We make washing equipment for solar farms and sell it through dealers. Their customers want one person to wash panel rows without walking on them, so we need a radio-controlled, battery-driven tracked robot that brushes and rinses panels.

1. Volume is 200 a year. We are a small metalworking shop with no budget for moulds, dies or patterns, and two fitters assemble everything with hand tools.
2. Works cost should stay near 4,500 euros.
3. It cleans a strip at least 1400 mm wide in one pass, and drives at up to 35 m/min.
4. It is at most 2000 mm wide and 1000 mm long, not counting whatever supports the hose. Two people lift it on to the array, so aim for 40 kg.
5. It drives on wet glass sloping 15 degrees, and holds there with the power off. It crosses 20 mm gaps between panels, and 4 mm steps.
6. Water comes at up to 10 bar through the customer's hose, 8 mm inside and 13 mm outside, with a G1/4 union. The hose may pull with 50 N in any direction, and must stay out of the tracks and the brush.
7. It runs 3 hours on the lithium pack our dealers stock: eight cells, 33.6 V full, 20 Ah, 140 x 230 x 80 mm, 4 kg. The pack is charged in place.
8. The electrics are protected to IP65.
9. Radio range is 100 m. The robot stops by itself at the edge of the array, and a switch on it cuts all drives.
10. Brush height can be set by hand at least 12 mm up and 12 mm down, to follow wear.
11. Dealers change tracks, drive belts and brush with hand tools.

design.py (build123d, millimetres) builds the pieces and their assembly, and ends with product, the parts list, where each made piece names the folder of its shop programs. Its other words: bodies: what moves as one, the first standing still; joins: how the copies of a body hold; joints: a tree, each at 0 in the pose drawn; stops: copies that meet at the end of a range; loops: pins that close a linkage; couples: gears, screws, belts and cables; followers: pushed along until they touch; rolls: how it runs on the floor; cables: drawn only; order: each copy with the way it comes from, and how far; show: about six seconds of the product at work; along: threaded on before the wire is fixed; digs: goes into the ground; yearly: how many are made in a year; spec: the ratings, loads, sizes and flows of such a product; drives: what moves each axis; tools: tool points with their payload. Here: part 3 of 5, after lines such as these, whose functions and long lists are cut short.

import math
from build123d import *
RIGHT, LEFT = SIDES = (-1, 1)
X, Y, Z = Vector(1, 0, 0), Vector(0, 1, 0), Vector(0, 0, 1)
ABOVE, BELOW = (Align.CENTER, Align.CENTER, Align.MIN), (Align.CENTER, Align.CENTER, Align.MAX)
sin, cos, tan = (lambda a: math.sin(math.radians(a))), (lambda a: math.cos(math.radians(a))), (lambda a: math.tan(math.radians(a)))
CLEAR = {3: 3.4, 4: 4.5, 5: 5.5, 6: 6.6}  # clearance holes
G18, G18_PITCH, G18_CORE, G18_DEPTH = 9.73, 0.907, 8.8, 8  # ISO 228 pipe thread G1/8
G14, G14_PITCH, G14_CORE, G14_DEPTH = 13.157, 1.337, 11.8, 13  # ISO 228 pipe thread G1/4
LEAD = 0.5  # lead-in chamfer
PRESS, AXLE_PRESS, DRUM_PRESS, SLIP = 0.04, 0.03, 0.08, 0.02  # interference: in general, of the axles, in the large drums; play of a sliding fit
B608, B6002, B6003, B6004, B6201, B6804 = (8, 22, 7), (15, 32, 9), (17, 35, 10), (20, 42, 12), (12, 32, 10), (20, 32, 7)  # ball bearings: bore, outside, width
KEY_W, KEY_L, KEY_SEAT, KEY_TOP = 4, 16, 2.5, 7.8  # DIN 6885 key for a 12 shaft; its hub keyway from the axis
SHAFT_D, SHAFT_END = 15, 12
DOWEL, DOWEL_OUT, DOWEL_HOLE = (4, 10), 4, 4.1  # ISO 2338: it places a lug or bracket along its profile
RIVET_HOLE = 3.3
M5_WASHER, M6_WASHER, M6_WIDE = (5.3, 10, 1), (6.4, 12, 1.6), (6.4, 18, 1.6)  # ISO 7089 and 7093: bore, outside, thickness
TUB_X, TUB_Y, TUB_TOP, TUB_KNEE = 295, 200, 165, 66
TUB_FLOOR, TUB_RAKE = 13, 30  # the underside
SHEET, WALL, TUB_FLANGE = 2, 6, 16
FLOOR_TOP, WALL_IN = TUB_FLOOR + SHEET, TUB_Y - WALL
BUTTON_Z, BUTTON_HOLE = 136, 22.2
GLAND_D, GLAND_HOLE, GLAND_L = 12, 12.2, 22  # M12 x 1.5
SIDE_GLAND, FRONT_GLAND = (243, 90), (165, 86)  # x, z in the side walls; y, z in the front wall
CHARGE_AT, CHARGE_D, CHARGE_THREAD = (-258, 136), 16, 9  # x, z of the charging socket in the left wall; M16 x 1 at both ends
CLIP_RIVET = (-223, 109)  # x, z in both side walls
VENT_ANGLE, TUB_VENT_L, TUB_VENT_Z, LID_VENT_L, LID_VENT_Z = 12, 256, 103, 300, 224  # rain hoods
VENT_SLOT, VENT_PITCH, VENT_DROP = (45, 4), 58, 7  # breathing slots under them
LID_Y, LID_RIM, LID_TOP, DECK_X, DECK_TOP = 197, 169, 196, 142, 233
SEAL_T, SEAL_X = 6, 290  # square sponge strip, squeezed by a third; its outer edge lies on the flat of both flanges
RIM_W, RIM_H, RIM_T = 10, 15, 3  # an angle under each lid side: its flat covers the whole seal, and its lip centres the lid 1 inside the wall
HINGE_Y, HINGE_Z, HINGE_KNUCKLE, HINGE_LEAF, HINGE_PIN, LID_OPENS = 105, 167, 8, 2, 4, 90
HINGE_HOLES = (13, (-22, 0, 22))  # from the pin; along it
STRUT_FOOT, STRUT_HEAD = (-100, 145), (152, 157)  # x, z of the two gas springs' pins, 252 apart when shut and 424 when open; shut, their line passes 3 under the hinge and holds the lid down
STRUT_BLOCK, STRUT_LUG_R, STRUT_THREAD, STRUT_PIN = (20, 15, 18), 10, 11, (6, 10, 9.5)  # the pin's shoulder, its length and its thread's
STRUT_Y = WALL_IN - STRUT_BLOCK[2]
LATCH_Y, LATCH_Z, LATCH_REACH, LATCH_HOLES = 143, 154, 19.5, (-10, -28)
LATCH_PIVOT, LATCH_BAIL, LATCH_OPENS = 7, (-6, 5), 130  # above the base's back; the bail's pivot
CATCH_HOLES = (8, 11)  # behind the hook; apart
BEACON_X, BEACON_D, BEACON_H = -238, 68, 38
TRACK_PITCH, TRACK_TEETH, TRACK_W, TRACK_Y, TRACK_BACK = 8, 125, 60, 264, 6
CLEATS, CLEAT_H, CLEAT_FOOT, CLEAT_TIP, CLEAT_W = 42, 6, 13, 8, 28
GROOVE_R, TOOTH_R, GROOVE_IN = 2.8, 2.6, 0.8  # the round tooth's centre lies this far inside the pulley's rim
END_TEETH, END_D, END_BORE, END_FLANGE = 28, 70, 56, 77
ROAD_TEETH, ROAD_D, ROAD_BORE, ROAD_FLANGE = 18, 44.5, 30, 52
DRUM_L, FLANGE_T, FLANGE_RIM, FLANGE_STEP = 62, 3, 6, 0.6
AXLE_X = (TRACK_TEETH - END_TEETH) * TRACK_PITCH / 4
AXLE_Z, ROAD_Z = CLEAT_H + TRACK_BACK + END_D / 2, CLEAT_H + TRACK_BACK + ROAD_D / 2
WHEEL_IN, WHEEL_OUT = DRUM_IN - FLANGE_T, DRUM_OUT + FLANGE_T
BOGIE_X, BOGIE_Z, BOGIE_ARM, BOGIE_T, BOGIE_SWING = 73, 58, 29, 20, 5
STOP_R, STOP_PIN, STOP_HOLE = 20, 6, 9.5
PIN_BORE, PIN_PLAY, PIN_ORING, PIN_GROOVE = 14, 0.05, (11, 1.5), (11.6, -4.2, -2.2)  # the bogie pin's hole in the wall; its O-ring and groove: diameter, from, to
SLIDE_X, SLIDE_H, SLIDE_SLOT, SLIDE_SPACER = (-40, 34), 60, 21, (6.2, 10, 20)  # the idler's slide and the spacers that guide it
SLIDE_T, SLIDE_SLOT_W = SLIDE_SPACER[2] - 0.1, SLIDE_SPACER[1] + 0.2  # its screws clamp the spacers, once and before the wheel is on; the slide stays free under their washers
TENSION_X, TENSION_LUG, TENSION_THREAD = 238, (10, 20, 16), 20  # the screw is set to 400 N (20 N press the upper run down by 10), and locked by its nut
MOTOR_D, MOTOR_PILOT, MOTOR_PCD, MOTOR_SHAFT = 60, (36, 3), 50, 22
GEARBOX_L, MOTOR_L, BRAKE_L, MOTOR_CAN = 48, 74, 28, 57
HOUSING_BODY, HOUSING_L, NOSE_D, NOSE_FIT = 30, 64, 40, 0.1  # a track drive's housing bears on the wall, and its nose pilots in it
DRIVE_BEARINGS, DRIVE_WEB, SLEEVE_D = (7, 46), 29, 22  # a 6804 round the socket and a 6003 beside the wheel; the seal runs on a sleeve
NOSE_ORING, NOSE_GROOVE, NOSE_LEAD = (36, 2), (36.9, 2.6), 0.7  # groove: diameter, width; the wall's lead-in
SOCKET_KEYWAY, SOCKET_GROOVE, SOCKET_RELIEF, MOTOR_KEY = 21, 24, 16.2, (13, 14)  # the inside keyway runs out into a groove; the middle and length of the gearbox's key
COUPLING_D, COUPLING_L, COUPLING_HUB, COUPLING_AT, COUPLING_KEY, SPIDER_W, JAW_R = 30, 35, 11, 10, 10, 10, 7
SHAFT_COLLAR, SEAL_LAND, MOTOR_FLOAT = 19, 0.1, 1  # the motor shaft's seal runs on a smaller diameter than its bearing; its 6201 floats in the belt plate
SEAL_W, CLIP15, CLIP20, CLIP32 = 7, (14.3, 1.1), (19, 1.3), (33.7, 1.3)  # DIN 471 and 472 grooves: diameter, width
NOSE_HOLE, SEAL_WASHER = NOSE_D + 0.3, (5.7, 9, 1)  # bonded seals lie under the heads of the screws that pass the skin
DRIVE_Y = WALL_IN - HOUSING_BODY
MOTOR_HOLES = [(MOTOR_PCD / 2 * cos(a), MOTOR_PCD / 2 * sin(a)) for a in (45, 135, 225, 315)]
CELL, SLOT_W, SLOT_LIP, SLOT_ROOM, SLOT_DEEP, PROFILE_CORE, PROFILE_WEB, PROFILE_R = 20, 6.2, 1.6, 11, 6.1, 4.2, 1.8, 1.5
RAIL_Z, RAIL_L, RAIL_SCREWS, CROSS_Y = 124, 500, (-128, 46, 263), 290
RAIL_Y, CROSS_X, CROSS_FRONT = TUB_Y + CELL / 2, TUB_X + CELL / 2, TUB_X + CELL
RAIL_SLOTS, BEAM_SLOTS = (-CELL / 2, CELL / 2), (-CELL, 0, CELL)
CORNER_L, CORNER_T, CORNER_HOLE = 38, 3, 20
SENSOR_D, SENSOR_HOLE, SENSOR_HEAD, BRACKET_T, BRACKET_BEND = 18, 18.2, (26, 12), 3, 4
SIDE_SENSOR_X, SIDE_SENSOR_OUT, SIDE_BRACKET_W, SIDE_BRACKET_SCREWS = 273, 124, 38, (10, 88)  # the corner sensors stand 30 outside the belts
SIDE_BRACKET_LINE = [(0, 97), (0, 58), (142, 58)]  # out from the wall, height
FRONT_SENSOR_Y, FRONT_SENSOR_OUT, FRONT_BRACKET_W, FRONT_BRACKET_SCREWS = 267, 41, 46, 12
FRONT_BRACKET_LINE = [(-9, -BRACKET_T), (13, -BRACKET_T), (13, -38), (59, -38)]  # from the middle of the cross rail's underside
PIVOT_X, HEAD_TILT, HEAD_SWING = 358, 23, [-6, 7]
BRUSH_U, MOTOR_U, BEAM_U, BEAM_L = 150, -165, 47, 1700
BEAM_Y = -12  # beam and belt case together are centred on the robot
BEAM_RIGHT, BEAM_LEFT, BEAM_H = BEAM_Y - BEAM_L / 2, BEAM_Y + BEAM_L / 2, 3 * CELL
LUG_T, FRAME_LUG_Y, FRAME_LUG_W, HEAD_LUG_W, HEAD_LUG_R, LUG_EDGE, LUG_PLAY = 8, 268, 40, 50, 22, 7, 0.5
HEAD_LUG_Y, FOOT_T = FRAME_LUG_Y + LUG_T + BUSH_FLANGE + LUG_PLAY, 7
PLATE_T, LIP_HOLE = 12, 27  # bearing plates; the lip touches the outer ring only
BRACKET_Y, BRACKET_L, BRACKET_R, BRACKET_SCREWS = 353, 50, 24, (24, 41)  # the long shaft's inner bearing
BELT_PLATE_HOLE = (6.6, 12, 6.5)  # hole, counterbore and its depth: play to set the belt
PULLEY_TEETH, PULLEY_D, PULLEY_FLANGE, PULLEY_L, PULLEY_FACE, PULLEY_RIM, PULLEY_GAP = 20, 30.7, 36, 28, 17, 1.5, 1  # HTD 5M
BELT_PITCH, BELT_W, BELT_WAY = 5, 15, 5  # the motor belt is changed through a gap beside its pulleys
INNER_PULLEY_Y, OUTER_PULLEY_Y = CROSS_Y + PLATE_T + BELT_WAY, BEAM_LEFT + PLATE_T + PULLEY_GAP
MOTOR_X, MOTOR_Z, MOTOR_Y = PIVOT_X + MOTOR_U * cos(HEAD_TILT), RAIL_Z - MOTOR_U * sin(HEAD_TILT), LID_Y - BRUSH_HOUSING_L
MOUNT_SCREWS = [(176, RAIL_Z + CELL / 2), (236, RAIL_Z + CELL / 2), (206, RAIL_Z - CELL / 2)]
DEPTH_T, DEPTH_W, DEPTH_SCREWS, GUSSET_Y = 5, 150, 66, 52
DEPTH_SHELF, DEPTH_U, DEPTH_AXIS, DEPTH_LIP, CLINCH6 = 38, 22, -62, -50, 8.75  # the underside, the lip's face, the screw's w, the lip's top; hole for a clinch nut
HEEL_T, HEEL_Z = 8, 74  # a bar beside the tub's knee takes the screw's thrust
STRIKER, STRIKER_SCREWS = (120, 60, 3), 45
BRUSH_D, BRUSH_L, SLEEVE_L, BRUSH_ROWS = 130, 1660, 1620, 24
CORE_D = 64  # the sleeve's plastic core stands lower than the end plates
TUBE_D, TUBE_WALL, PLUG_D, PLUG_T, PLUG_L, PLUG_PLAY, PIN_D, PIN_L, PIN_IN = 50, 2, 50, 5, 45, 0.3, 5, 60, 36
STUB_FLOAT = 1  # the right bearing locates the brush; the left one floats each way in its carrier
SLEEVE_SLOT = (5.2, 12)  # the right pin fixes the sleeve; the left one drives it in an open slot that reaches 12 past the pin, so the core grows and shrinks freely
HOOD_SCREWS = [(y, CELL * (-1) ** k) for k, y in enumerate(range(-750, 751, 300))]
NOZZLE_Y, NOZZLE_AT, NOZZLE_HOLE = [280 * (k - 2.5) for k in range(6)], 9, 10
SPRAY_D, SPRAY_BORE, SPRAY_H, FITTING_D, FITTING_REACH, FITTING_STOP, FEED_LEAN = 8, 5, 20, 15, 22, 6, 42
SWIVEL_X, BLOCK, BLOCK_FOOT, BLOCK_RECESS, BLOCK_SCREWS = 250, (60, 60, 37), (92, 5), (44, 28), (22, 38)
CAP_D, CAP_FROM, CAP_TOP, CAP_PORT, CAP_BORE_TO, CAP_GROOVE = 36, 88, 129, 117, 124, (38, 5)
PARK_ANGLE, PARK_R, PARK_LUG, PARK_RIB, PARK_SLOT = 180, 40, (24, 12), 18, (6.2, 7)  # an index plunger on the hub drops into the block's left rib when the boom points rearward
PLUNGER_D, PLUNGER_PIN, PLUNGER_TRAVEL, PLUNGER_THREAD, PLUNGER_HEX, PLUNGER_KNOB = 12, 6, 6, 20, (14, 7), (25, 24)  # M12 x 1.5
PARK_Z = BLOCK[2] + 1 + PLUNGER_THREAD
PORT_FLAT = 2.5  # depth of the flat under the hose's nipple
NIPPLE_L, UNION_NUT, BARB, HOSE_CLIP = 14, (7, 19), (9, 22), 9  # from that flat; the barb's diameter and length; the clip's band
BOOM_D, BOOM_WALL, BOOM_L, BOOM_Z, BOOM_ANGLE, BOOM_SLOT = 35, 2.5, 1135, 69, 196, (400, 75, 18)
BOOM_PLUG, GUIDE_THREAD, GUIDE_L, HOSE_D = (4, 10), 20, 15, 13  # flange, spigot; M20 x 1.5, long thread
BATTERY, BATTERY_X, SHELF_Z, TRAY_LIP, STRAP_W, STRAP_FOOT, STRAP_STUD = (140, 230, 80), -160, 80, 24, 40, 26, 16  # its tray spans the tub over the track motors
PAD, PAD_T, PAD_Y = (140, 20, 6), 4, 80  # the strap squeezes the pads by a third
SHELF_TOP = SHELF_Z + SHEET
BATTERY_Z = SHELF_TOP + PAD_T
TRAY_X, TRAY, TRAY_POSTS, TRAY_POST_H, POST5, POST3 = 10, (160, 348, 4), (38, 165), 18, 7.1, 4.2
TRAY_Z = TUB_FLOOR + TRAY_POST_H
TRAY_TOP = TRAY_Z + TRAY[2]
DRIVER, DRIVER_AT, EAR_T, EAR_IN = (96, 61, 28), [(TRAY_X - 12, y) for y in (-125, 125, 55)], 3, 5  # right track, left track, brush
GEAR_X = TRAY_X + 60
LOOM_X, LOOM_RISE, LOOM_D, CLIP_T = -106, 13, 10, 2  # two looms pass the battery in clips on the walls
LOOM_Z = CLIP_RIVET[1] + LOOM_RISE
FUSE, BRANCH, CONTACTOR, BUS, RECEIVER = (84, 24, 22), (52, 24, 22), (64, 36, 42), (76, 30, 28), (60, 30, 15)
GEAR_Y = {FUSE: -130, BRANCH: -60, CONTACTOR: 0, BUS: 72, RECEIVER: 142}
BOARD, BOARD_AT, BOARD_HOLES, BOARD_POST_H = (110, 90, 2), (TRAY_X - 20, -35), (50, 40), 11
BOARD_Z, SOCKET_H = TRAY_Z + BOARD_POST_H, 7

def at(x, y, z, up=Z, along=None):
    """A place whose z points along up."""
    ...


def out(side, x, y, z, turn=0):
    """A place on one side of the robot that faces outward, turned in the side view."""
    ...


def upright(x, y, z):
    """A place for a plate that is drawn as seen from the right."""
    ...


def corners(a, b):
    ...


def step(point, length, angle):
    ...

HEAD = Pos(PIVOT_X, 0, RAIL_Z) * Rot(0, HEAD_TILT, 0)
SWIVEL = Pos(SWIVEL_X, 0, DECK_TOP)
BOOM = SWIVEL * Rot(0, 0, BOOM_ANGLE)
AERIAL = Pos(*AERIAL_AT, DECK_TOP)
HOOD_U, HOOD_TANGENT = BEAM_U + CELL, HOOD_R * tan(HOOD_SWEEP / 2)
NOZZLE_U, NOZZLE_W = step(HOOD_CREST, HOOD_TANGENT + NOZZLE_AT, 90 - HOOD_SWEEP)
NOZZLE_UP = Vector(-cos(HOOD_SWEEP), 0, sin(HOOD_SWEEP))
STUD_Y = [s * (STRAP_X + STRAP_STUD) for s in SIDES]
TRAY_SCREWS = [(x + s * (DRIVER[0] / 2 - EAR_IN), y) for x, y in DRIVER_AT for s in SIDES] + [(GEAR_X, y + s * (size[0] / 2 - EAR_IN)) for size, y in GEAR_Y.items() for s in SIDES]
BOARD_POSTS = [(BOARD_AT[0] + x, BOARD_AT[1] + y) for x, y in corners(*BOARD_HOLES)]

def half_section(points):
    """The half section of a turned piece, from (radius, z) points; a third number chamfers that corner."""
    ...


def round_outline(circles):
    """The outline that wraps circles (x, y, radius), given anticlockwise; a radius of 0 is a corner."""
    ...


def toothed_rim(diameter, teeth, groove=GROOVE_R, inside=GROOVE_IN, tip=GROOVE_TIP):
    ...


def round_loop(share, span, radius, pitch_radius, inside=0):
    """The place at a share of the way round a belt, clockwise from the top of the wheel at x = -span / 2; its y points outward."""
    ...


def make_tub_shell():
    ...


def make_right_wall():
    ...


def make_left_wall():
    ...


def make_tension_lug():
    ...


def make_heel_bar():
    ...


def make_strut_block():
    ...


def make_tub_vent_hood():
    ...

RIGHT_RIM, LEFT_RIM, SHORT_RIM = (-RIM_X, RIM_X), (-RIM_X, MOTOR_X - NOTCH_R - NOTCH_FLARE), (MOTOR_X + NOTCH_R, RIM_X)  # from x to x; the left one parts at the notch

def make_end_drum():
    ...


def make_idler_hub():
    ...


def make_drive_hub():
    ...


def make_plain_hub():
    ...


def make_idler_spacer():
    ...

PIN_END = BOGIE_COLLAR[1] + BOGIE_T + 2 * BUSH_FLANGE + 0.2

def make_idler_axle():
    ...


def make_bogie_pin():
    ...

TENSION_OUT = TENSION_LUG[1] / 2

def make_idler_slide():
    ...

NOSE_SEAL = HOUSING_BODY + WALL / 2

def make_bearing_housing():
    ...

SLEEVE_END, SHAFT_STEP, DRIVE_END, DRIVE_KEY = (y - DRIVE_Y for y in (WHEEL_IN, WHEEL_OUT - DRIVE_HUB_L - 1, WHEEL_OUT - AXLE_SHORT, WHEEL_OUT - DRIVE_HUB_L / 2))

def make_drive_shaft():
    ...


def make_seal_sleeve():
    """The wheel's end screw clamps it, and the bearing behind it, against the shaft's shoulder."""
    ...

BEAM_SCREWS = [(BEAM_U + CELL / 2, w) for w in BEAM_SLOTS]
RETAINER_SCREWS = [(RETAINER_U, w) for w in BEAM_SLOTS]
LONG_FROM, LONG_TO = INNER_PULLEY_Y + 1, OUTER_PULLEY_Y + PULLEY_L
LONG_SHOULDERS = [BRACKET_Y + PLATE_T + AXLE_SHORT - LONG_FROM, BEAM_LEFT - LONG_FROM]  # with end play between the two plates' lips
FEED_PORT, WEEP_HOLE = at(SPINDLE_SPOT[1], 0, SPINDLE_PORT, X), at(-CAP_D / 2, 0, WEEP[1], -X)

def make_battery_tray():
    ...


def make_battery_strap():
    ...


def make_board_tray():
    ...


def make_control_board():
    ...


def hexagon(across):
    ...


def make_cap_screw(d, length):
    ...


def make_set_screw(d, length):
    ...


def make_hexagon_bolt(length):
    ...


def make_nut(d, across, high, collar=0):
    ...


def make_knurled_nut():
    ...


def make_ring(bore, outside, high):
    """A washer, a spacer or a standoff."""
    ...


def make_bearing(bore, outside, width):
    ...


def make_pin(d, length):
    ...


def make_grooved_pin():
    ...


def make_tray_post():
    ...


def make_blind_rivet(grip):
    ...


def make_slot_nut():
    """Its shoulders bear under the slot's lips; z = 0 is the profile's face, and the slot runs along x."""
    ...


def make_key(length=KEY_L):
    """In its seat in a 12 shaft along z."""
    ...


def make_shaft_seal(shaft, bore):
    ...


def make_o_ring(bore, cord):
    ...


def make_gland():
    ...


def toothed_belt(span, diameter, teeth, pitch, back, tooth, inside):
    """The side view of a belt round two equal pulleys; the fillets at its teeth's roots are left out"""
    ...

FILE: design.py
def make_track():
    span, radius = 2 * AXLE_X, END_D / 2 + TRACK_BACK
    with BuildPart() as track:
        extrude(toothed_belt(span, END_D, END_TEETH, TRACK_PITCH, TRACK_BACK, TOOTH_R, GROOVE_IN), TRACK_W / 2, both=True)
        for row in SIDES:  # two rows of cleats, half a pitch apart
            with BuildSketch(Plane.XY.offset(row * TRACK_W / 2)):
                with Locations(*[round_loop((k + row / 4) / CLEATS, span, radius, END_D / 2 + 1) for k in range(CLEATS)]):
                    Polygon((-CLEAT_FOOT / 2, -1), (CLEAT_FOOT / 2, -1), (CLEAT_TIP / 2, CLEAT_H), (-CLEAT_TIP / 2, CLEAT_H), align=None)
                SlotCenterToCenter(span, 2 * (radius + CLEAT_H), mode=Mode.INTERSECT)
            extrude(amount=-row * CLEAT_W)
    return track.part


def make_timing_belt(span):
    with BuildPart() as belt:
        extrude(toothed_belt(span, PULLEY_D, PULLEY_TEETH, BELT_PITCH, 1.75, 1.4, 0.55), BELT_W / 2, both=True)
    return belt.part


PULLEY_SCREW, PULLEY_HUB = PULLEY_L - 4, 25


def make_pulley(flanged):
    """One pulley of each belt has no flanges, so that the belt slides on to it from the side."""
    with BuildPart() as pulley:
        extrude(toothed_rim(PULLEY_D, PULLEY_TEETH, 1.6, 0.55, 0.5), PULLEY_FACE + 2 * PULLEY_RIM)
        if flanged:
            with Locations((0, 0, 0), (0, 0, PULLEY_FACE + PULLEY_RIM)):
                Cylinder(PULLEY_FLANGE / 2, PULLEY_RIM, align=ABOVE)
        Cylinder(PULLEY_HUB / 2, PULLEY_L, align=ABOVE)
        Hole(SHAFT_END / 2)
        Box(KEY_TOP, KEY_W, PULLEY_L, align=(Align.MIN, Align.CENTER, Align.MIN), mode=Mode.SUBTRACT)
        with Locations(at(0, 0, PULLEY_SCREW, -Y)):
            Cylinder(4 / 2, PULLEY_FLANGE, align=ABOVE, mode=Mode.SUBTRACT)
    return pulley.part


def jaws(count):
    """The jaws of a coupling, which stand 45 degrees off its keyway."""
    with BuildSketch() as sketch:
        with PolarLocations(0, count, 45):
            Polygon((0, 0), step((0, 0), COUPLING_D, -22.5), step((0, 0), COUPLING_D, 22.5), align=None)
        Circle(COUPLING_D / 2, mode=Mode.INTERSECT)
        Circle(JAW_R, mode=Mode.SUBTRACT)
    return sketch.sketch


def make_coupling_hub():
    with BuildPart() as hub:
        Cylinder(COUPLING_D / 2, COUPLING_HUB, align=ABOVE)
        extrude(jaws(2), (COUPLING_L + SPIDER_W) / 2)
        Hole(SHAFT_END / 2)
        Box(KEY_TOP, KEY_W, COUPLING_HUB, align=(Align.MIN, Align.CENTER, Align.MIN), mode=Mode.SUBTRACT)
        with Locations(at(0, 0, COUPLING_HUB / 2, -Y)):
            Cylinder(4 / 2, COUPLING_D, align=ABOVE, mode=Mode.SUBTRACT)
    return hub.part


def make_coupling_spider():
    with BuildPart() as spider:
        Cylinder(COUPLING_D / 2, SPIDER_W)
        extrude(jaws(4), SPIDER_W, both=True, mode=Mode.SUBTRACT)
        Hole(JAW_R - 2)
    return spider.part


def make_bristle_sleeve():
    with BuildPart() as sleeve:
        with BuildSketch():
            with PolarLocations(0, BRUSH_ROWS, 180 / BRUSH_ROWS):  # each row of tufts is one fin
                Polygon((TUBE_D / 2, -1), (BRUSH_D / 2, -4), (BRUSH_D / 2, 4), (TUBE_D / 2, 1), align=None)
            Circle(BRUSH_D / 2, mode=Mode.INTERSECT)
            Circle(CORE_D / 2)
            Circle(TUBE_D / 2 + 0.1, mode=Mode.SUBTRACT)
        extrude(amount=SLEEVE_L / 2, both=True)
        with Locations(at(0, 0, PIN_IN - BRUSH_L / 2, X)):
            Hole(PIN_D / 2)
        with BuildSketch(Plane.YZ):
            SlotCenterPoint((0, SLEEVE_L / 2), (0, BRUSH_L / 2 - PIN_IN - SLEEVE_SLOT[1]), SLEEVE_SLOT[0])
        extrude(amount=BRUSH_D / 2, both=True, mode=Mode.SUBTRACT)
    return sleeve.part


# Gearmotors: the gearbox's face lies on z = 0, the leads leave along +x

MOTOR_LEAD, BRAKE_LEAD, LEAD_OUT = -GEARBOX_L - MOTOR_L + 14, -GEARBOX_L - MOTOR_L - BRAKE_L / 2, MOTOR_CAN / 2 + 6


def make_gearmotor(brake):
    end = -GEARBOX_L - MOTOR_L - BRAKE_L * brake
    with BuildPart() as case:
        revolve(half_section([(0, end), (MOTOR_CAN / 2, end, 2), (MOTOR_CAN / 2, -GEARBOX_L), (MOTOR_D / 2, -GEARBOX_L, 1), (MOTOR_D / 2, 0, 1), (MOTOR_PILOT[0] / 2 - 0.02, 0), (MOTOR_PILOT[0] / 2 - 0.02, MOTOR_PILOT[1], LEAD),
                              (SHAFT_END / 2 + 0.03, MOTOR_PILOT[1]), (SHAFT_END / 2 + 0.03, -20), (0, -20)]), Axis.Z)
        with Locations(*MOTOR_HOLES):
            Cylinder(5 / 2, 12, align=BELOW, mode=Mode.SUBTRACT)
        with Locations(*[at(0, 0, z, X) for z in (MOTOR_LEAD, BRAKE_LEAD)[: 1 + brake]]):
            Cylinder(6, LEAD_OUT, align=ABOVE)
    return case.part


def make_gearmotor_output():
    with BuildPart() as shaft:
        revolve(half_section([(0, -19.9), (SHAFT_END / 2, -19.9), (SHAFT_END / 2, MOTOR_SHAFT, LEAD), (0, MOTOR_SHAFT)]), Axis.Z)
        with BuildSketch(Plane.YZ):
            with Locations((0, MOTOR_KEY[0])):
                SlotOverall(MOTOR_KEY[1], KEY_W - 0.02, rotation=90)
        extrude(amount=SHAFT_END / 2 + KEY_W - KEY_SEAT)
    return shaft.part


# Hinges and latches: backs on z = 0


def hinge_leaf(side, knuckles):
    with BuildPart() as leaf:
        with Locations((side * 12.1, 0)):
            Box(15.8, 60, HINGE_LEAF, align=ABOVE)
        fillet(leaf.edges().filter_by(Axis.Z).group_by(Axis.X)[-(side > 0)], 3)
        for y in knuckles:
            with Locations((side * 2.5, y)):
                Box(5, 11.8, HINGE_LEAF, align=ABOVE)
            with Locations(at(0, y, HINGE_KNUCKLE / 2, Y)):
                Cylinder(HINGE_KNUCKLE / 2, 11.8)
        with Locations(*[(side * HINGE_HOLES[0], y) for y in HINGE_HOLES[1]]):
            Hole(RIVET_HOLE / 2)
    return leaf.part


def make_hinge_tub_leaf():
    with BuildPart() as leaf:
        add(hinge_leaf(-1, (-24, 0, 24)))
        with Locations(at(0, 0, HINGE_KNUCKLE / 2, Y)):
            Cylinder(HINGE_PIN / 2, 59)
    return leaf.part


def make_hinge_lid_leaf():
    with BuildPart() as leaf:
        add(hinge_leaf(1, (-12, 12)))
        with Locations(*[(HINGE_LEAF - HINGE_KNUCKLE / 2, y, HINGE_KNUCKLE / 2) for y in (-12, 12)]):  # heels that stop the lid
            Box(3, 11.8, 9, align=(Align.MIN, Align.CENTER, Align.MIN))
        with Locations(at(0, 0, HINGE_KNUCKLE / 2, Y)):
            Hole(HINGE_PIN / 2 + 0.03)
    return leaf.part


STRUT_L, STRUT_STROKE, STRUT_ROD, STRUT_TUBE, STRUT_BODY = 425, 180, 6, 15, 210  # the gas spring, extended along x
STRUT_HOLE, STRUT_EYE, STRUT_T, STRUT_END = 6.1, 12, 6, 16


def strut_eye(x, way):
    with BuildPart() as eye:  # a flat eye at x, its neck pointing along way
        Cylinder(STRUT_EYE / 2, STRUT_T)
        with Locations((way * (STRUT_END - 3) / 2, 0, 0)):
            Box(STRUT_END - 3, 0.8 * STRUT_EYE, STRUT_T)
        with Locations(Location((way * (STRUT_END - 1.5), 0, 0), (0, 90, 0))):
            Cylinder(0.45 * STRUT_EYE, 3)  # the round shoulder
        Cylinder(STRUT_HOLE / 2, STRUT_T, mode=Mode.SUBTRACT)
    return eye.part.moved(Location((x, 0, 0)))


def make_strut_tube():
    with BuildPart() as tube:
        with Locations(Location((STRUT_END, 0, 0), (0, 90, 0))):
            Cylinder(STRUT_TUBE / 2, STRUT_BODY, align=(Align.CENTER, Align.CENTER, Align.MIN))
        fillet(tube.faces().sort_by(Axis.X)[0].edges(), 0.2 * STRUT_TUBE)
        fillet(tube.faces().sort_by(Axis.X)[-1].edges(), 0.1 * STRUT_TUBE)
        with Locations(Location((STRUT_END + STRUT_BODY - 0.6 * STRUT_TUBE, 0, 0), (0, 90, 0))):
            Torus(STRUT_TUBE / 2 + 0.6, 1.2, mode=Mode.SUBTRACT)  # the groove rolled in to hold the rod's guide
        with Locations(Location((STRUT_END + STRUT_BODY, 0, 0), (0, 90, 0))):
            Cylinder(STRUT_ROD / 2 + 0.1, STRUT_BODY - 6, align=(Align.CENTER, Align.CENTER, Align.MAX), mode=Mode.SUBTRACT)
        add(strut_eye(0, 1))
    return tube.part


def make_strut_rod():
    with BuildPart() as rod:
        with Locations(Location((STRUT_L - STRUT_END, 0, 0), (0, 90, 0))):
            Cylinder(STRUT_ROD / 2, STRUT_L - 2 * STRUT_END - 8 - STRUT_STROKE, align=(Align.CENTER, Align.CENTER, Align.MAX))  # its inner end stops short of the tube's end when pushed in
        add(strut_eye(STRUT_L, -1))
    return rod.part


def make_latch_base():
    with BuildPart() as base:
        with Locations((-14.4, 0)):
            Box(37.2, 10.7, 1, align=ABOVE)
        with BuildSketch(Plane.XZ):  # two ears carry the pivot
            add(round_outline([(0, LATCH_PIVOT, 4.2), (-4.2, 0, 0), (4.2, 0, 0)]))
        extrude(amount=5.35, both=True)
        with Locations((0, 0, 1)):
            Box(12, 8.7, 12, align=ABOVE, mode=Mode.SUBTRACT)
        with Locations(*[(x, 0) for x in LATCH_HOLES]):
            Hole(RIVET_HOLE / 2)
        with Locations(at(0, 0, LATCH_PIVOT, Y)):
            Cylinder(1.5, 14.4)
    return base.part


def make_latch_lever():
    top = LATCH_PIVOT + 5.5
    with BuildPart() as lever:
        with BuildSketch(Plane.XZ):
            add(round_outline([(0, LATCH_PIVOT, 5.5), (-27, top - 1, 1), (*LATCH_BAIL, 2.25)]))
        extrude(amount=6.5, both=True)
        with Locations((0, 0, top - 1)):
            Box(80, 11, top, align=BELOW, mode=Mode.SUBTRACT)
        with Locations((5, 0, top)):
            Box(10, 11, 4, mode=Mode.SUBTRACT)
        with BuildSketch(Plane.XZ):  # finger tab
            Polygon((-26, top - 1), (-26, top), (-32, top), (-38, top + 2), (-38, top + 1), (-32, top - 1), align=None)
        extrude(amount=6.5, both=True)
        with Locations(at(0, 0, LATCH_PIVOT, Y)):
            Hole(1.55)
        with Locations(at(LATCH_BAIL[0], 0, LATCH_BAIL[1], Y)):
            Hole(1.3)
    return lever.part


def make_latch_bail():
    (back, z), front = LATCH_BAIL, LATCH_REACH + 1.25
    with BuildPart() as bail:
        with BuildLine():
            path = FilletPolyline((back, -5.5, z), (back, -9, z), (front, -9, z), (front, 9, z), (back, 9, z), (back, 5.5, z), radius=2)
        with BuildSketch(Plane((back, -5.5, z), z_dir=-Y)):
            Circle(1.25)
        sweep(path=path)
    return bail.part


def make_catch_plate():
    with BuildPart() as catch:
        with Locations((6.2, 0)):
            Box(12.4, 20, 1, align=ABOVE)
        with BuildSketch(Plane.XZ):  # the hook
            Polygon((1, 0), (1, 1), (0, 1), (0, 6.4), (1.3, 7.8), (0.6, 8.5), (-1, 6.8), (-1, 0), align=None)
        extrude(amount=5, both=True)
        with Locations(*[(CATCH_HOLES[0], s * CATCH_HOLES[1] / 2) for s in SIDES]):
            Hole(RIVET_HOLE / 2)
    return catch.part


def make_lid_seal():
    with BuildPart() as seal:
        with BuildSketch():
            Rectangle(2 * SEAL_X, 2 * TUB_Y)
            Rectangle(2 * (SEAL_X - SEAL_T), 2 * (TUB_Y - SEAL_T), mode=Mode.SUBTRACT)
        extrude(amount=SEAL_T)
    return seal.part


def make_vent_membrane():
    with BuildPart() as patch:
        Box(4 * VENT_PITCH, 14, 0.4, align=ABOVE)
    return patch.part


def make_cable_clip(d):
    with BuildPart() as clip:
        Box(20, 20, CLIP_T, align=ABOVE)
        with Locations(at(0, 0, CLIP_T + d / 2, X)):
            Cylinder(d / 2 + 1.2, 10)
            Cylinder(d / 2, 10, mode=Mode.SUBTRACT)
    return clip.part


def make_p_clip():
    with BuildPart() as clip:
        with Locations((0, -5)):
            Box(10, LOOM_RISE + 5, CLIP_T, align=(Align.CENTER, Align.MIN, Align.MIN))
        Hole(RIVET_HOLE / 2)
        with Locations(at(0, LOOM_RISE, CLIP_T + LOOM_D / 2, X)):
            Cylinder(LOOM_D / 2 + 1.2, 10)
            Cylinder(LOOM_D / 2, 10, mode=Mode.SUBTRACT)
    return clip.part


def make_plunger_body():
    with BuildPart() as body:
        revolve(half_section([(0, -PLUNGER_THREAD), (PLUNGER_D / 2, -PLUNGER_THREAD, 0.9), (PLUNGER_D / 2, 0), (0, 0)]), Axis.Z)
        extrude(hexagon(PLUNGER_HEX[0]), PLUNGER_HEX[1])
        Hole(PLUNGER_PIN / 2 + 0.03)
    return body.part


def make_plunger_pin():
    """Drawn back and turned on to its rest; turned again, its spring drives it out."""
    low, (across, high) = PLUNGER_HEX[1] + 0.3 + PLUNGER_TRAVEL, PLUNGER_KNOB
    with BuildPart() as pin:
        revolve(half_section([(0, -PLUNGER_THREAD), (PLUNGER_PIN / 2, -PLUNGER_THREAD, LEAD), (PLUNGER_PIN / 2, low), (0.3 * across, low), (0.3 * across, low + 0.3 * high), (across / 2, low + 0.6 * high), (across / 2, low + high), (0, low + high)]), Axis.Z)
        fillet(pin.edges().group_by(Axis.Z)[-1], 0.3 * high)
    return pin.part


def make_battery_pad():
    with BuildPart() as pad:
        Box(*PAD, align=ABOVE)
    return pad.part


# Water fittings: the seat lies on z = 0


def push_in_arms(ways, high):
    """The plastic body of a push-in fitting, with a socket along each of the ways."""
    with BuildPart() as body:
        with Locations((0, 0, high)):
            Sphere(FITTING_D / 2 - 1.5)
        with Locations(*[at(0, 0, high, way) for way in ways]):
            Cylinder(FITTING_D / 2 - 2, FITTING_STOP, align=ABOVE)
            with Locations((0, 0, FITTING_STOP - 1)):
                Cylinder(FITTING_D / 2, FITTING_REACH - FITTING_STOP - 2, align=ABOVE)
                Cylinder(FITTING_D / 2 - 2, FITTING_REACH - FITTING_STOP, align=ABOVE)
            with Locations((0, 0, FITTING_REACH)):  # release collar
                Cylinder(FITTING_D / 2 - 0.5, 1.5, align=BELOW)
                Cylinder(SPRAY_D / 2, FITTING_REACH - FITTING_STOP, align=BELOW, mode=Mode.SUBTRACT)
        with Locations(*[at(0, 0, high, way) * Pos(0, 0, -1) for way in ways]):
            Cylinder(SPRAY_BORE / 2, FITTING_REACH, align=ABOVE, mode=Mode.SUBTRACT)
    return body.part


def make_nozzle_fitting(ways):
    with BuildPart() as fitting:
        add(push_in_arms(ways, SPRAY_H))
        extrude(hexagon(13), 6)
        with Locations((0, 0, -7)):
            Cylinder(G18 / 2, 7 + SPRAY_H - 4, align=ABOVE)
            Cylinder(2, 7 + SPRAY_H, align=ABOVE, mode=Mode.SUBTRACT)
    return fitting.part


def make_feed_tee():
    return push_in_arms((X, -X, Z), 0)

def make_nozzle():
    with BuildPart() as nozzle:
        extrude(hexagon(13), 9)
        Cylinder(4.5, 17, align=ABOVE)
        with BuildSketch(Plane.YZ):  # the deflector throws the fan forward
            Polygon((-0.8, 12), (5, 12), (5, 16), (1.5, 14.5), align=None)
        extrude(amount=5, both=True, mode=Mode.SUBTRACT)
        Cylinder(G18 / 2, 7.5, align=ABOVE, mode=Mode.SUBTRACT)
        Cylinder(0.75, 12.8, align=ABOVE, mode=Mode.SUBTRACT)
    return nozzle.part


def make_feed_fitting():
    with BuildPart() as fitting:
        revolve(half_section([(3, -6), (G18 / 2, -6), (G18 / 2, 0), (6.9, 0), (6.9, 18.5, LEAD), (5, 18.5), (5, 19.5), (6.5, 19.5), (6.5, 21), (SPRAY_D / 2, 21), (SPRAY_D / 2, 2.5), (3, 2.5)]), Axis.Z)
        with BuildSketch():
            add(hexagon(14))
            Circle(6, mode=Mode.SUBTRACT)
        extrude(amount=5)
    return fitting.part


def make_hose_nipple():
    with BuildPart() as nipple:
        extrude(hexagon(17), 5)
        revolve(half_section([(0, -8), (G14 / 2, -8, LEAD), (G14 / 2, NIPPLE_L), (0, NIPPLE_L)]), Axis.Z)
        Hole(3)
    return nipple.part


def make_hose_tail():
    """Its union nut turns on the barb; the two are one body"""
    start, end = UNION_NUT
    with BuildPart() as tail:
        extrude(Pos(0, 0, start) * hexagon(17), end - start)
        revolve(half_section([(0, end), (BARB[0] / 2, end), (BARB[0] / 2, end + BARB[1], 1), (0, end + BARB[1])]), Axis.Z)
        Cylinder(G14 / 2, NIPPLE_L, align=ABOVE, mode=Mode.SUBTRACT)
        Hole(3)
    return tail.part


def make_hose_clip():
    with BuildPart() as clip:
        Cylinder(HOSE_D / 2 + 0.7, HOSE_CLIP)
        with Locations(at(0, HOSE_D / 2 + 3.5, 0, X)):  # the worm's housing and head
            Cylinder(3.5, 12)
        extrude(at(6, HOSE_D / 2 + 3.5, 0, X) * hexagon(7), 4)
        Cylinder(HOSE_D / 2, HOSE_CLIP, mode=Mode.SUBTRACT)
    return clip.part


def make_hose_guide():
    with BuildPart() as guide:
        revolve(half_section([(HOSE_D / 2, -GUIDE_L), (GUIDE_THREAD / 2, -GUIDE_L), (GUIDE_THREAD / 2, 0), (13, 0), (13, 8), (11.5, 10), (12, 20), (10, 22), (9, 38), (HOSE_D / 2, 38)]), Axis.Z)
    return guide.part


# Electrical units


def make_edge_sensor():
    with BuildPart() as sensor:
        revolve(half_section([(0, -14), (SENSOR_D / 2, -14, LEAD), (SENSOR_D / 2, 0), (SENSOR_HEAD[0] / 2, 0), (SENSOR_HEAD[0] / 2, SENSOR_HEAD[1], 1.5), (0, SENSOR_HEAD[1])]), Axis.Z)
    return sensor.part


def make_beacon_base():
    with BuildPart() as base:
        revolve(half_section([(3, -12), (GLAND_D / 2, -12), (GLAND_D / 2, 0), (BEACON_D / 2 + 1, 0), (BEACON_D / 2 + 1, 9, 1), (0, 9), (0, -2), (3, -2)]), Axis.Z)
    return base.part


def make_beacon_lens():
    with BuildPart() as lens:
        with Locations((0, 0, 9)):
            Cone(BEACON_D / 2, BEACON_D / 2 - 1, BEACON_H - 9, align=ABOVE)
        fillet(lens.edges().group_by(Axis.Z)[-1], 3)
    return lens.part


def make_aerial():
    with BuildPart() as puck:
        revolve(half_section([(0, -10), (GLAND_D / 2, -10), (GLAND_D / 2, 0), (20, 0), (20, 12, 4), (0, 12)]), Axis.Z)
    return puck.part


def make_charge_socket():
    r = CHARGE_D / 2
    with BuildPart() as socket:
        revolve(half_section([(0, -CHARGE_THREAD), (r, -CHARGE_THREAD, LEAD), (r, 0), (r + 3, 0), (r + 3, 3, LEAD), (r, 3), (r, 3 + CHARGE_THREAD, LEAD), (0, 3 + CHARGE_THREAD)]), Axis.Z)
        with Locations(*[(s * 2.5, 0, 3 + CHARGE_THREAD) for s in SIDES]):
            Hole(0.8, CHARGE_THREAD)
    return socket.part


def make_charge_cap():
    r = CHARGE_D / 2
    with BuildPart() as cap:
        revolve(half_section([(r, 3), (r + 2.5, 3), (r + 2.5, 6 + CHARGE_THREAD, 1), (0, 6 + CHARGE_THREAD), (0, 4 + CHARGE_THREAD), (r, 4 + CHARGE_THREAD)]), Axis.Z)
    return cap.part


def make_button_body():
    with BuildPart() as body:
        revolve(half_section([(0, -30), (10, -30), (10, -16), (11, -16), (11, 0), (12.5, 0), (12.5, 2.2, 0.8), (8.6, 2.2), (8.6, -3.3), (0, -3.3)]), Axis.Z)
        with Locations(*[(x, 0, -30) for x in (-5.5, 0, 5.5)]):
            Box(0.5, 2.8, 7, align=BELOW)
    return body.part


def make_button_cap():
    with BuildPart() as cap:
        revolve(half_section([(0, -0.3), (8.5, -0.3), (8.5, 2.5, 0.3), (0, 2.5)]), Axis.Z)
    return cap.part


PLUG_AT = (BATTERY[0] / 2, -70, 62)


def make_battery():
    with BuildPart() as pack:
        Box(*BATTERY, align=ABOVE)
        fillet(pack.edges(), 4)
        with Locations(at(*PLUG_AT, X)):  # XT60 socket
            Box(14, 7, 8, align=BELOW, mode=Mode.SUBTRACT)
    return pack.part


def make_battery_plug():
    with BuildPart() as plug:
        Box(14 + PRESS, 7 + PRESS, 8, align=BELOW)
        Box(16, 8.5, 14, align=ABOVE)
    return plug.part


def make_module(size, terminals):
    """A cased unit that stands on two ears, with screw terminals (x, y) on top."""
    length, width, height = size
    with BuildPart() as unit:
        Box(length, width, EAR_T, align=ABOVE)
        Box(length - 4 * EAR_IN, width, height, align=ABOVE)
        fillet(unit.edges().filter_by(Axis.Z), 2)
        with Locations(*[(s * (length / 2 - EAR_IN), 0) for s in SIDES]):
            Hole(CLEAR[4] / 2)
        with Locations(*[(x, y, height) for x, y in terminals]):
            Box(9, 9, TERMINAL_H, align=ABOVE)
    return unit.part


TERMINAL_H = 6
TERMINALS = {
    DRIVER: [(30, 0), (-30, 15), (-30, -15)],  # supply, motor, signal
    FUSE: [(-22, 0), (22, 0)],  # battery, load
    BRANCH: [(-11, 0), (0, 0), (11, 0)],  # in, control, charging
    CONTACTOR: [(-12, 8), (12, 8), (0, -10)],  # in, out, coil
    BUS: [(-20, 0), (0, 0), (20, 0)],  # plus, the drivers' fused pairs, minus
    RECEIVER: [(-12, 0), (12, 0)],  # signal, aerial
}


# Places; lists run from right to left


def up(place, *heights):
    """Places along the z of a place."""
    return [place * Pos(0, 0, z) for z in heights]


def both_ends(place, length):
    return [place, place * Pos(0, 0, length) * FLIP]


FLIP = Rot(180, 0, 0)
WHEEL_W, WIDE_WASHER = WHEEL_OUT - WHEEL_IN, 1.2
BOGIES = corners(1, BOGIE_X)
ROADS = [(side, x + s * BOGIE_ARM) for side, x in BOGIES for s in SIDES]
DRIVE_WHEELS = [out(side, -AXLE_X, WHEEL_IN, AXLE_Z, 90) for side in SIDES]
IDLER_WHEELS = [out(side, AXLE_X, WHEEL_IN, AXLE_Z, 180 / END_TEETH) for side in SIDES]
ROAD_WHEELS = [out(side, x, WHEEL_IN, ROAD_Z, (AXLE_X - TRACK_PITCH / 2 - x) / TRACK_PITCH * 360 / ROAD_TEETH - 90) for side, x in ROADS]
DRIVE_HUBS, IDLER_HUBS, ROAD_HUBS = ([hub for wheel in wheels for hub in both_ends(wheel, WHEEL_W)] for wheels in (DRIVE_WHEELS, IDLER_WHEELS, ROAD_WHEELS))
BOGIE_PINS = [out(side, x, TUB_Y, BOGIE_Z) for side, x in BOGIES]
SLIDES = [out(side, AXLE_X, TUB_Y, AXLE_Z) for side in SIDES]
SLIDE_SCREWS = [slide * Pos(0, s * SLIDE_SLOT) for slide in SLIDES for s in SIDES]
TENSION_LUGS = [at(TENSION_X, side * (TUB_Y + TENSION_OUT), AXLE_Z, X) for side in SIDES]
AXLE_ENDS = [wheel * Pos(0, 0, WHEEL_W) for wheel in DRIVE_WHEELS] + [wheel * Pos(0, 0, WHEEL_W - FLANGE_T) for wheel in IDLER_WHEELS] + [pin * Pos(0, 0, PIN_END) for pin in BOGIE_PINS]
DRIVES = [out(side, -AXLE_X, DRIVE_Y, AXLE_Z, 90) for side in SIDES]
TRACK_MOTORS, BRUSH_DRIVE = [out(side, -AXLE_X, DRIVE_Y, AXLE_Z) for side in SIDES], out(LEFT, MOTOR_X, MOTOR_Y, MOTOR_Z, -90)
MOTOR_SHAFT_AT, LONG_SHAFT_AT, BRUSH_AT = (HEAD * at(u, y, 0, Y) for u, y in ((MOTOR_U, MOTOR_Y), (0, LONG_FROM), (BRUSH_U, BEAM_Y)))
COUPLING_HUBS = both_ends(MOTOR_SHAFT_AT * Pos(0, 0, COUPLING_AT), COUPLING_L)
BRUSH_ENDS = [BRUSH_AT * Pos(0, 0, -BRUSH_L / 2) * FLIP, BRUSH_AT * Pos(0, 0, BRUSH_L / 2)]
PULLEYS = [HEAD * at(u, y, 0, Y) for u, y in ((MOTOR_U, INNER_PULLEY_Y), (0, INNER_PULLEY_Y), (0, OUTER_PULLEY_Y), (BRUSH_U, OUTER_PULLEY_Y))]
HEAD_BEARINGS = [HEAD * at(u, y, 0, Y) for u, y in ((MOTOR_U, CROSS_Y - MOTOR_FLOAT), (0, LONG_FROM + LONG_SHOULDERS[0] - B6201[2]), (0, BEAM_LEFT), (BRUSH_U, BEAM_LEFT - STUB_FLOAT - B6201[2]), (BRUSH_U, BEAM_RIGHT - B6201[2]))]
BELT_MIDDLE = PULLEY_RIM + PULLEY_FACE / 2
RIGHT_END, LEFT_END, SHAFT_BRACKET = (HEAD * at(0, y, 0, Y) for y in (BEAM_RIGHT, BEAM_LEFT, BRACKET_Y))
END_PLATE_SEATS = [RIGHT_END * FLIP * Pos(u, w, PLATE_T) for u, w in BEAM_SCREWS + RETAINER_SCREWS]
FRAME_LUGS, HEAD_LUGS = [upright(PIVOT_X, side * FRAME_LUG_Y, RAIL_Z) for side in SIDES], [HEAD * upright(0, side * HEAD_LUG_Y, 0) for side in SIDES]
PIVOTS = [out(side, PIVOT_X, FRAME_LUG_Y + LUG_T / 2, RAIL_Z) for side in SIDES]
NOZZLES = [HEAD * at(NOZZLE_U, y, NOZZLE_W, NOZZLE_UP, Y) for y in NOZZLE_Y]
SPRAY_LINE = HEAD * at(NOZZLE_U, 0, NOZZLE_W, NOZZLE_UP, Y) * Pos(0, 0, SPRAY_H)
FEED_TEE = at(*SPRAY_LINE.position, Vector(-sin(FEED_LEAN), 0, cos(FEED_LEAN)), Y)
FEED_AT, TAIL_AT = SWIVEL * FEED_PORT, BOOM * at(CAP_D / 2 - PORT_FLAT, 0, CAP_PORT, X)
BOOM_TIP, PLUNGER = BOOM * at(BOOM_L, 0, BOOM_Z, X), BOOM * Rot(0, 0, 90 - PARK_ANGLE) * Pos(PARK_R, 0, PARK_Z)
BLOCK_PLACES = [SWIVEL * Pos(x, y) for x, y in corners(*BLOCK_SCREWS)]
DEPTH_NUT, DEPTH_SCREW = (HEAD * at(u, 0, DEPTH_AXIS, X) for u in (DEPTH_U, BEAM_U - STRIKER[2] - 4))
HINGES = [at(TUB_X, side * HINGE_Y, HINGE_Z, X, Z) for side in SIDES]
LATCHES = [at(-TUB_X, side * LATCH_Y, LATCH_Z, -X, Z) for side in SIDES]
STRUT_SPAN = Vector(STRUT_HEAD[0] - STRUT_FOOT[0], 0, STRUT_HEAD[1] - STRUT_FOOT[1])
STRUT_WAY = STRUT_SPAN.normalized()
STRUT_PINS = [at(x, side * STRUT_Y, z, Y * -side) for x, z in (STRUT_FOOT, STRUT_HEAD) for side in SIDES]  # two in the tub, then two in the lid
STRUT_EYES = [at(x, side * (STRUT_Y - STRUT_PIN[1] / 2), z, Y, -STRUT_WAY) for x, z in (STRUT_FOOT, STRUT_HEAD) for side in SIDES]
RIMS = [at(x, side * (TUB_Y - RIM_W), LID_RIM + RIM_T, X * -side, Y * side) for side, x in ((RIGHT, RIGHT_RIM[0]), (LEFT, LEFT_RIM[1]), (LEFT, SHORT_RIM[1]))]
MOUNT_PLACES = [upright(x, WALL_IN, z) for x, z in MOUNT_SCREWS]
BELT_PLATE_SEATS = [out(LEFT, CROSS_X, CROSS_Y + PLATE_T - BELT_PLATE_HOLE[2], RAIL_Z + z) for z in RAIL_SLOTS]
HOUSING_SCREWS = [drive * Pos(x, y, HOUSING_BODY + WALL) for drive in DRIVES for x, y in MOTOR_HOLES]
BUTTON, BEACON, CHARGER = at(-TUB_X, 0, BUTTON_Z, -X), Pos(BEACON_X, 0, LID_TOP), out(LEFT, CHARGE_AT[0], TUB_Y, CHARGE_AT[1])
STUDS = [Pos(BATTERY_X, y, SHELF_Z) for y in STUD_Y]
BATTERY_PLUG = Pos(BATTERY_X, 0, BATTERY_Z) * at(*PLUG_AT, X)
SIDE_BRACKETS = [at(x, side * TUB_Y, 0, Z, Y * side) for side, x in corners(1, SIDE_SENSOR_X)]
FRONT_BRACKETS = [Pos(CROSS_X, side * FRONT_SENSOR_Y, RAIL_Z - CELL) for side in SIDES]
SENSORS = [place * Pos(SIDE_SENSOR_OUT, 0, SIDE_BRACKET_LINE[-1][1] + BRACKET_T) for place in SIDE_BRACKETS] + [place * Pos(FRONT_SENSOR_OUT, 0, FRONT_BRACKET_LINE[-1][1] + BRACKET_T) for place in FRONT_BRACKETS]
GLANDS = [out(side, x, TUB_Y, SIDE_GLAND[1]) for side, x in corners(1, SIDE_GLAND[0])] + [at(TUB_X, side * FRONT_GLAND[0], FRONT_GLAND[1], X) for side in SIDES]
DRIVERS = [Pos(x, y, TRAY_TOP) for x, y in DRIVER_AT]
GEAR = {size: Pos(GEAR_X, y, TRAY_TOP) * Rot(0, 0, 90) for size, y in GEAR_Y.items()}

# Where screws go into slot nuts: places on the profiles' faces, x along the slot
FRAME_LUG_NUTS = [at(CROSS_FRONT, y + dy, RAIL_Z + z, X) for y in (-FRAME_LUG_Y, FRAME_LUG_Y) for dy, z in corners(FRAME_LUG_W / 2 - LUG_EDGE, CELL / 2)]
DEPTH_NUTS = [at(CROSS_FRONT, y, RAIL_Z + z, X) for y, z in corners(DEPTH_SCREWS, CELL / 2)]
SENSOR_NUTS = [place * at(0, s * FRONT_BRACKET_SCREWS, 0, -Z, Y) for place in FRONT_BRACKETS for s in SIDES]
CORNER_NUTS = [at(TUB_X, TUB_Y + CELL + CORNER_HOLE, RAIL_Z + z, -X) for z in RAIL_SLOTS] + [out(LEFT, TUB_X - CORNER_HOLE, TUB_Y + CELL, RAIL_Z + z) for z in RAIL_SLOTS]
HEAD_LUG_NUTS = [HEAD * at(BEAM_U, y + dy, w, -X) for y in (-HEAD_LUG_Y, HEAD_LUG_Y) for dy, w in corners(HEAD_LUG_W / 2 - LUG_EDGE, CELL)]
BRACKET_NUTS = [HEAD * at(BEAM_U, BRACKET_Y + y, s * CELL, -X) for y in BRACKET_SCREWS for s in SIDES]
STRIKER_NUTS = [HEAD * at(BEAM_U, y, w, -X) for y, w in corners(STRIKER_SCREWS, CELL)]
HOOD_NUTS = [HEAD * at(HOOD_U, BEAM_Y + y, w, X) for y, w in HOOD_SCREWS]

if __name__ == "__main__":
    m5 = {length: make_cap_screw(5, length) for length in (8, 10, 12, 16, 20, 25, 30, 45, 65)}
    m6 = {length: make_cap_screw(6, length) for length in (8, 35, 40)}
    m4 = make_cap_screw(4, 8)
    b608, b6002, b6003, b6004, b6201, b6804 = (make_bearing(*size) for size in (B608, B6002, B6003, B6004, B6201, B6804))
    m5_washer, m6_washer, bonded_seal, m6_nut, grub, dowel = make_ring(*M5_WASHER), make_ring(*M6_WASHER), make_ring(*SEAL_WASHER), make_nut(6, 10, 3), make_set_screw(4, 6), make_pin(*DOWEL)
    m10_washer, slot_nut, output, elbow, tee = make_ring(10.5, 20, 2), make_slot_nut(), make_gearmotor_output(), make_nozzle_fitting((X,)), make_nozzle_fitting((X, -X))

    def each(piece, places, height=0):
        return [place * Pos(0, 0, height) * piece for place in places]

    assembly = Compound(children=[
        Location() * make_tub_shell(),  # Tub shell-1
        upright(0, -WALL_IN, 0) * make_right_wall(),  # Right wall-1
        upright(0, TUB_Y, 0) * make_left_wall(),  # Left wall-1
        *each(make_tension_lug(), TENSION_LUGS),  # Tension lug
        at(CROSS_X, 0, HEEL_Z, Y) * make_heel_bar(),  # Heel bar-1
        *each(make_strut_block(), STRUT_PINS[:2]),  # Strut block
        at(-TUB_X - VENT_ANGLE, 0, TUB_VENT_Z, Y) * make_tub_vent_hood(),  # Tub vent hood-1
        *each(make_vent_membrane(), [at(-TUB_X, 0, TUB_VENT_Z - VENT_DROP, X), at(DECK_X, 0, LID_VENT_Z - VENT_DROP, X)], SHEET),  # Vent membrane
        Pos(0, 0, (TUB_TOP + LID_RIM - SEAL_T) / 2) * make_lid_seal(),  # Lid seal-1
        BUTTON * make_button_body(),  # Button body-1
        BUTTON * make_button_cap(),  # Button cap-1
        BUTTON * FLIP * Pos(0, 0, SHEET) * make_nut(22, 25, 3),  # Button nut-1
        CHARGER * make_charge_socket(),  # Charging socket-1
        CHARGER * make_charge_cap(),  # Socket cap-1
        AERIAL * make_aerial(),  # Aerial-1
        *each(make_gland(), GLANDS),  # Gland
        *each(make_nut(GLAND_D, 17, 4), [place * FLIP for place in (*GLANDS[4:], AERIAL, BEACON)], SHEET),  # Panel nut

        Pos(BATTERY_X, 0, SHELF_Z) * make_battery_tray(),  # Battery tray-1
        *each(make_battery_pad(), [Pos(BATTERY_X, side * PAD_Y, BATTERY_Z - PAD_T) for side in SIDES]),  # Battery pad
        Pos(BATTERY_X, 0, BATTERY_Z) * make_battery(),  # Battery-1
        BATTERY_PLUG * make_battery_plug(),  # Battery plug-1
        Pos(BATTERY_X, 0, SHELF_TOP) * Rot(0, 0, 90) * make_battery_strap(),  # Battery strap-1
        *each(make_pin(5, 12), STUDS),  # Strap stud
        *each(m5_washer, STUDS, 2 * SHEET),  # Strap washer
        *each(make_knurled_nut(), STUDS, 2 * SHEET + M5_WASHER[2]),  # Strap nut
        *each(make_tray_post(), [Pos(TRAY_X + x, y, TUB_FLOOR) for x, y in corners(*TRAY_POSTS)]),  # Tray post
        Pos(TRAY_X, 0, TRAY_Z) * make_board_tray(),  # Board tray-1
        *each(m5[10], [Pos(TRAY_X + x, y, TRAY_TOP) for x, y in corners(*TRAY_POSTS)]),  # Tray screw
        *each(make_ring(3, POST3, BOARD_POST_H), [Pos(x, y, TRAY_Z) for x, y in BOARD_POSTS]),  # Board post
        Pos(*BOARD_AT, BOARD_Z) * make_control_board(),  # Control board-1
        *each(make_cap_screw(3, 8), [Pos(x, y, BOARD_Z + BOARD[2]) for x, y in BOARD_POSTS]),  # Board screw
        *each(make_module(DRIVER, TERMINALS[DRIVER]), DRIVERS),  # Motor driver
        GEAR[FUSE] * make_module(FUSE, TERMINALS[FUSE]),  # Main fuse-1
        GEAR[BRANCH] * make_module(BRANCH, TERMINALS[BRANCH]),  # Branch fuses-1
        GEAR[CONTACTOR] * make_module(CONTACTOR, TERMINALS[CONTACTOR]),  # Contactor-1
        GEAR[BUS] * make_module(BUS, TERMINALS[BUS]),  # Distribution block-1
        GEAR[RECEIVER] * make_module(RECEIVER, TERMINALS[RECEIVER]),  # Receiver-1
        *each(m4, [Pos(x, y, TRAY_TOP + EAR_T) for x, y in TRAY_SCREWS]),  # Unit screw
        *each(make_cable_clip(LOOM_D), [at(LOOM_X, side * WALL_IN, LOOM_Z, Y * -side) for side in SIDES]),  # Loom clip
        *each(make_p_clip(), [at(CLIP_RIVET[0], side * WALL_IN, CLIP_RIVET[1], Y * -side, X * side) for side in SIDES]),  # P-clip
        *each(make_blind_rivet(WALL + CLIP_T), [out(side, CLIP_RIVET[0], TUB_Y, CLIP_RIVET[1]) for side in SIDES]),  # Clip rivet

        *each(make_bearing_housing(), DRIVES),  # Bearing housing
        *each(b6804[0], DRIVES, DRIVE_BEARINGS[0]),  # Socket bearing inner
        *each(b6804[1], DRIVES, DRIVE_BEARINGS[0]),  # Socket bearing outer
        *each(b6003[0], DRIVES, DRIVE_BEARINGS[1]),  # Wheel bearing inner
        *each(b6003[1], DRIVES, DRIVE_BEARINGS[1]),  # Wheel bearing outer
        *each(make_seal_sleeve(), DRIVES),  # Seal sleeve
        *each(make_shaft_seal(SLEEVE_D, B6003[1]), DRIVES, HOUSING_L - SEAL_W),  # Shaft seal
        *each(make_o_ring(*NOSE_ORING), DRIVES, NOSE_SEAL),  # Nose seal
        *each(bonded_seal, HOUSING_SCREWS),  # Housing washer
        *each(m5[45], HOUSING_SCREWS, SEAL_WASHER[2]),  # Housing screw
        *each(make_gearmotor(True), TRACK_MOTORS),  # Track gearmotor
        *each(output, DRIVES),  # Track gearmotor output
        *each(make_drive_shaft(), DRIVES),  # Drive shaft
        *each(make_key(), [drive * Pos(0, 0, DRIVE_KEY) for drive in DRIVES] + [pulley * Pos(0, 0, PULLEY_L / 2) for pulley in PULLEYS]),  # Key
        *each(make_plain_hub(), DRIVE_HUBS[::2]),  # Plain hub
        *each(make_drive_hub(), DRIVE_HUBS[1::2]),  # Drive hub
        *each(make_end_drum(), DRIVE_WHEELS + IDLER_WHEELS, FLANGE_T),  # End drum
        *each(make_ring(5.3, 20, WIDE_WASHER), AXLE_ENDS),  # End washer
        *each(m5[12], AXLE_ENDS, WIDE_WASHER),  # End screw
        *each(make_idler_slide(), SLIDES),  # Idler slide
        *each(make_idler_axle(), SLIDES, SLIDE_T),  # Idler axle
        *each(make_ring(*SLIDE_SPACER), SLIDE_SCREWS),  # Slide spacer
        *each(make_ring(*M6_WIDE), SLIDE_SCREWS, SLIDE_SPACER[2]),  # Slide washer
        *each(make_hexagon_bolt(30), SLIDE_SCREWS, SLIDE_SPACER[2] + M6_WIDE[2]),  # Slide screw
        *each(m6[35], TENSION_LUGS, TENSION_LUG[0]),  # Tension screw
        *each(m6_nut, [lug * FLIP for lug in TENSION_LUGS]),  # Tension nut
        *each(make_idler_hub(), IDLER_HUBS),  # Idler hub
        *each(b6002[0], IDLER_HUBS, FLANGE_T),  # Idler bearing inner
        *each(b6002[1], IDLER_HUBS, FLANGE_T),  # Idler bearing outer
        *each(make_idler_spacer(), IDLER_WHEELS, FLANGE_T + B6002[2]),  # Idler spacer
        *each(make_bogie_pin(), BOGIE_PINS),  # Bogie pin
        *each(make_o_ring(*PIN_ORING), BOGIE_PINS, sum(PIN_GROOVE[1:]) / 2),  # Pin seal
        *each(m10_washer, [pin * FLIP for pin in BOGIE_PINS], WALL),  # Pin washer
        *each(make_nut(10, 16, 8.4, 3), [pin * FLIP for pin in BOGIE_PINS], WALL + 2),  # Pin nut
        *each(make_grooved_pin(), [out(side, x, WALL_IN, BOGIE_Z - STOP_R) * FLIP for side, x in BOGIES]),  # Bogie stop
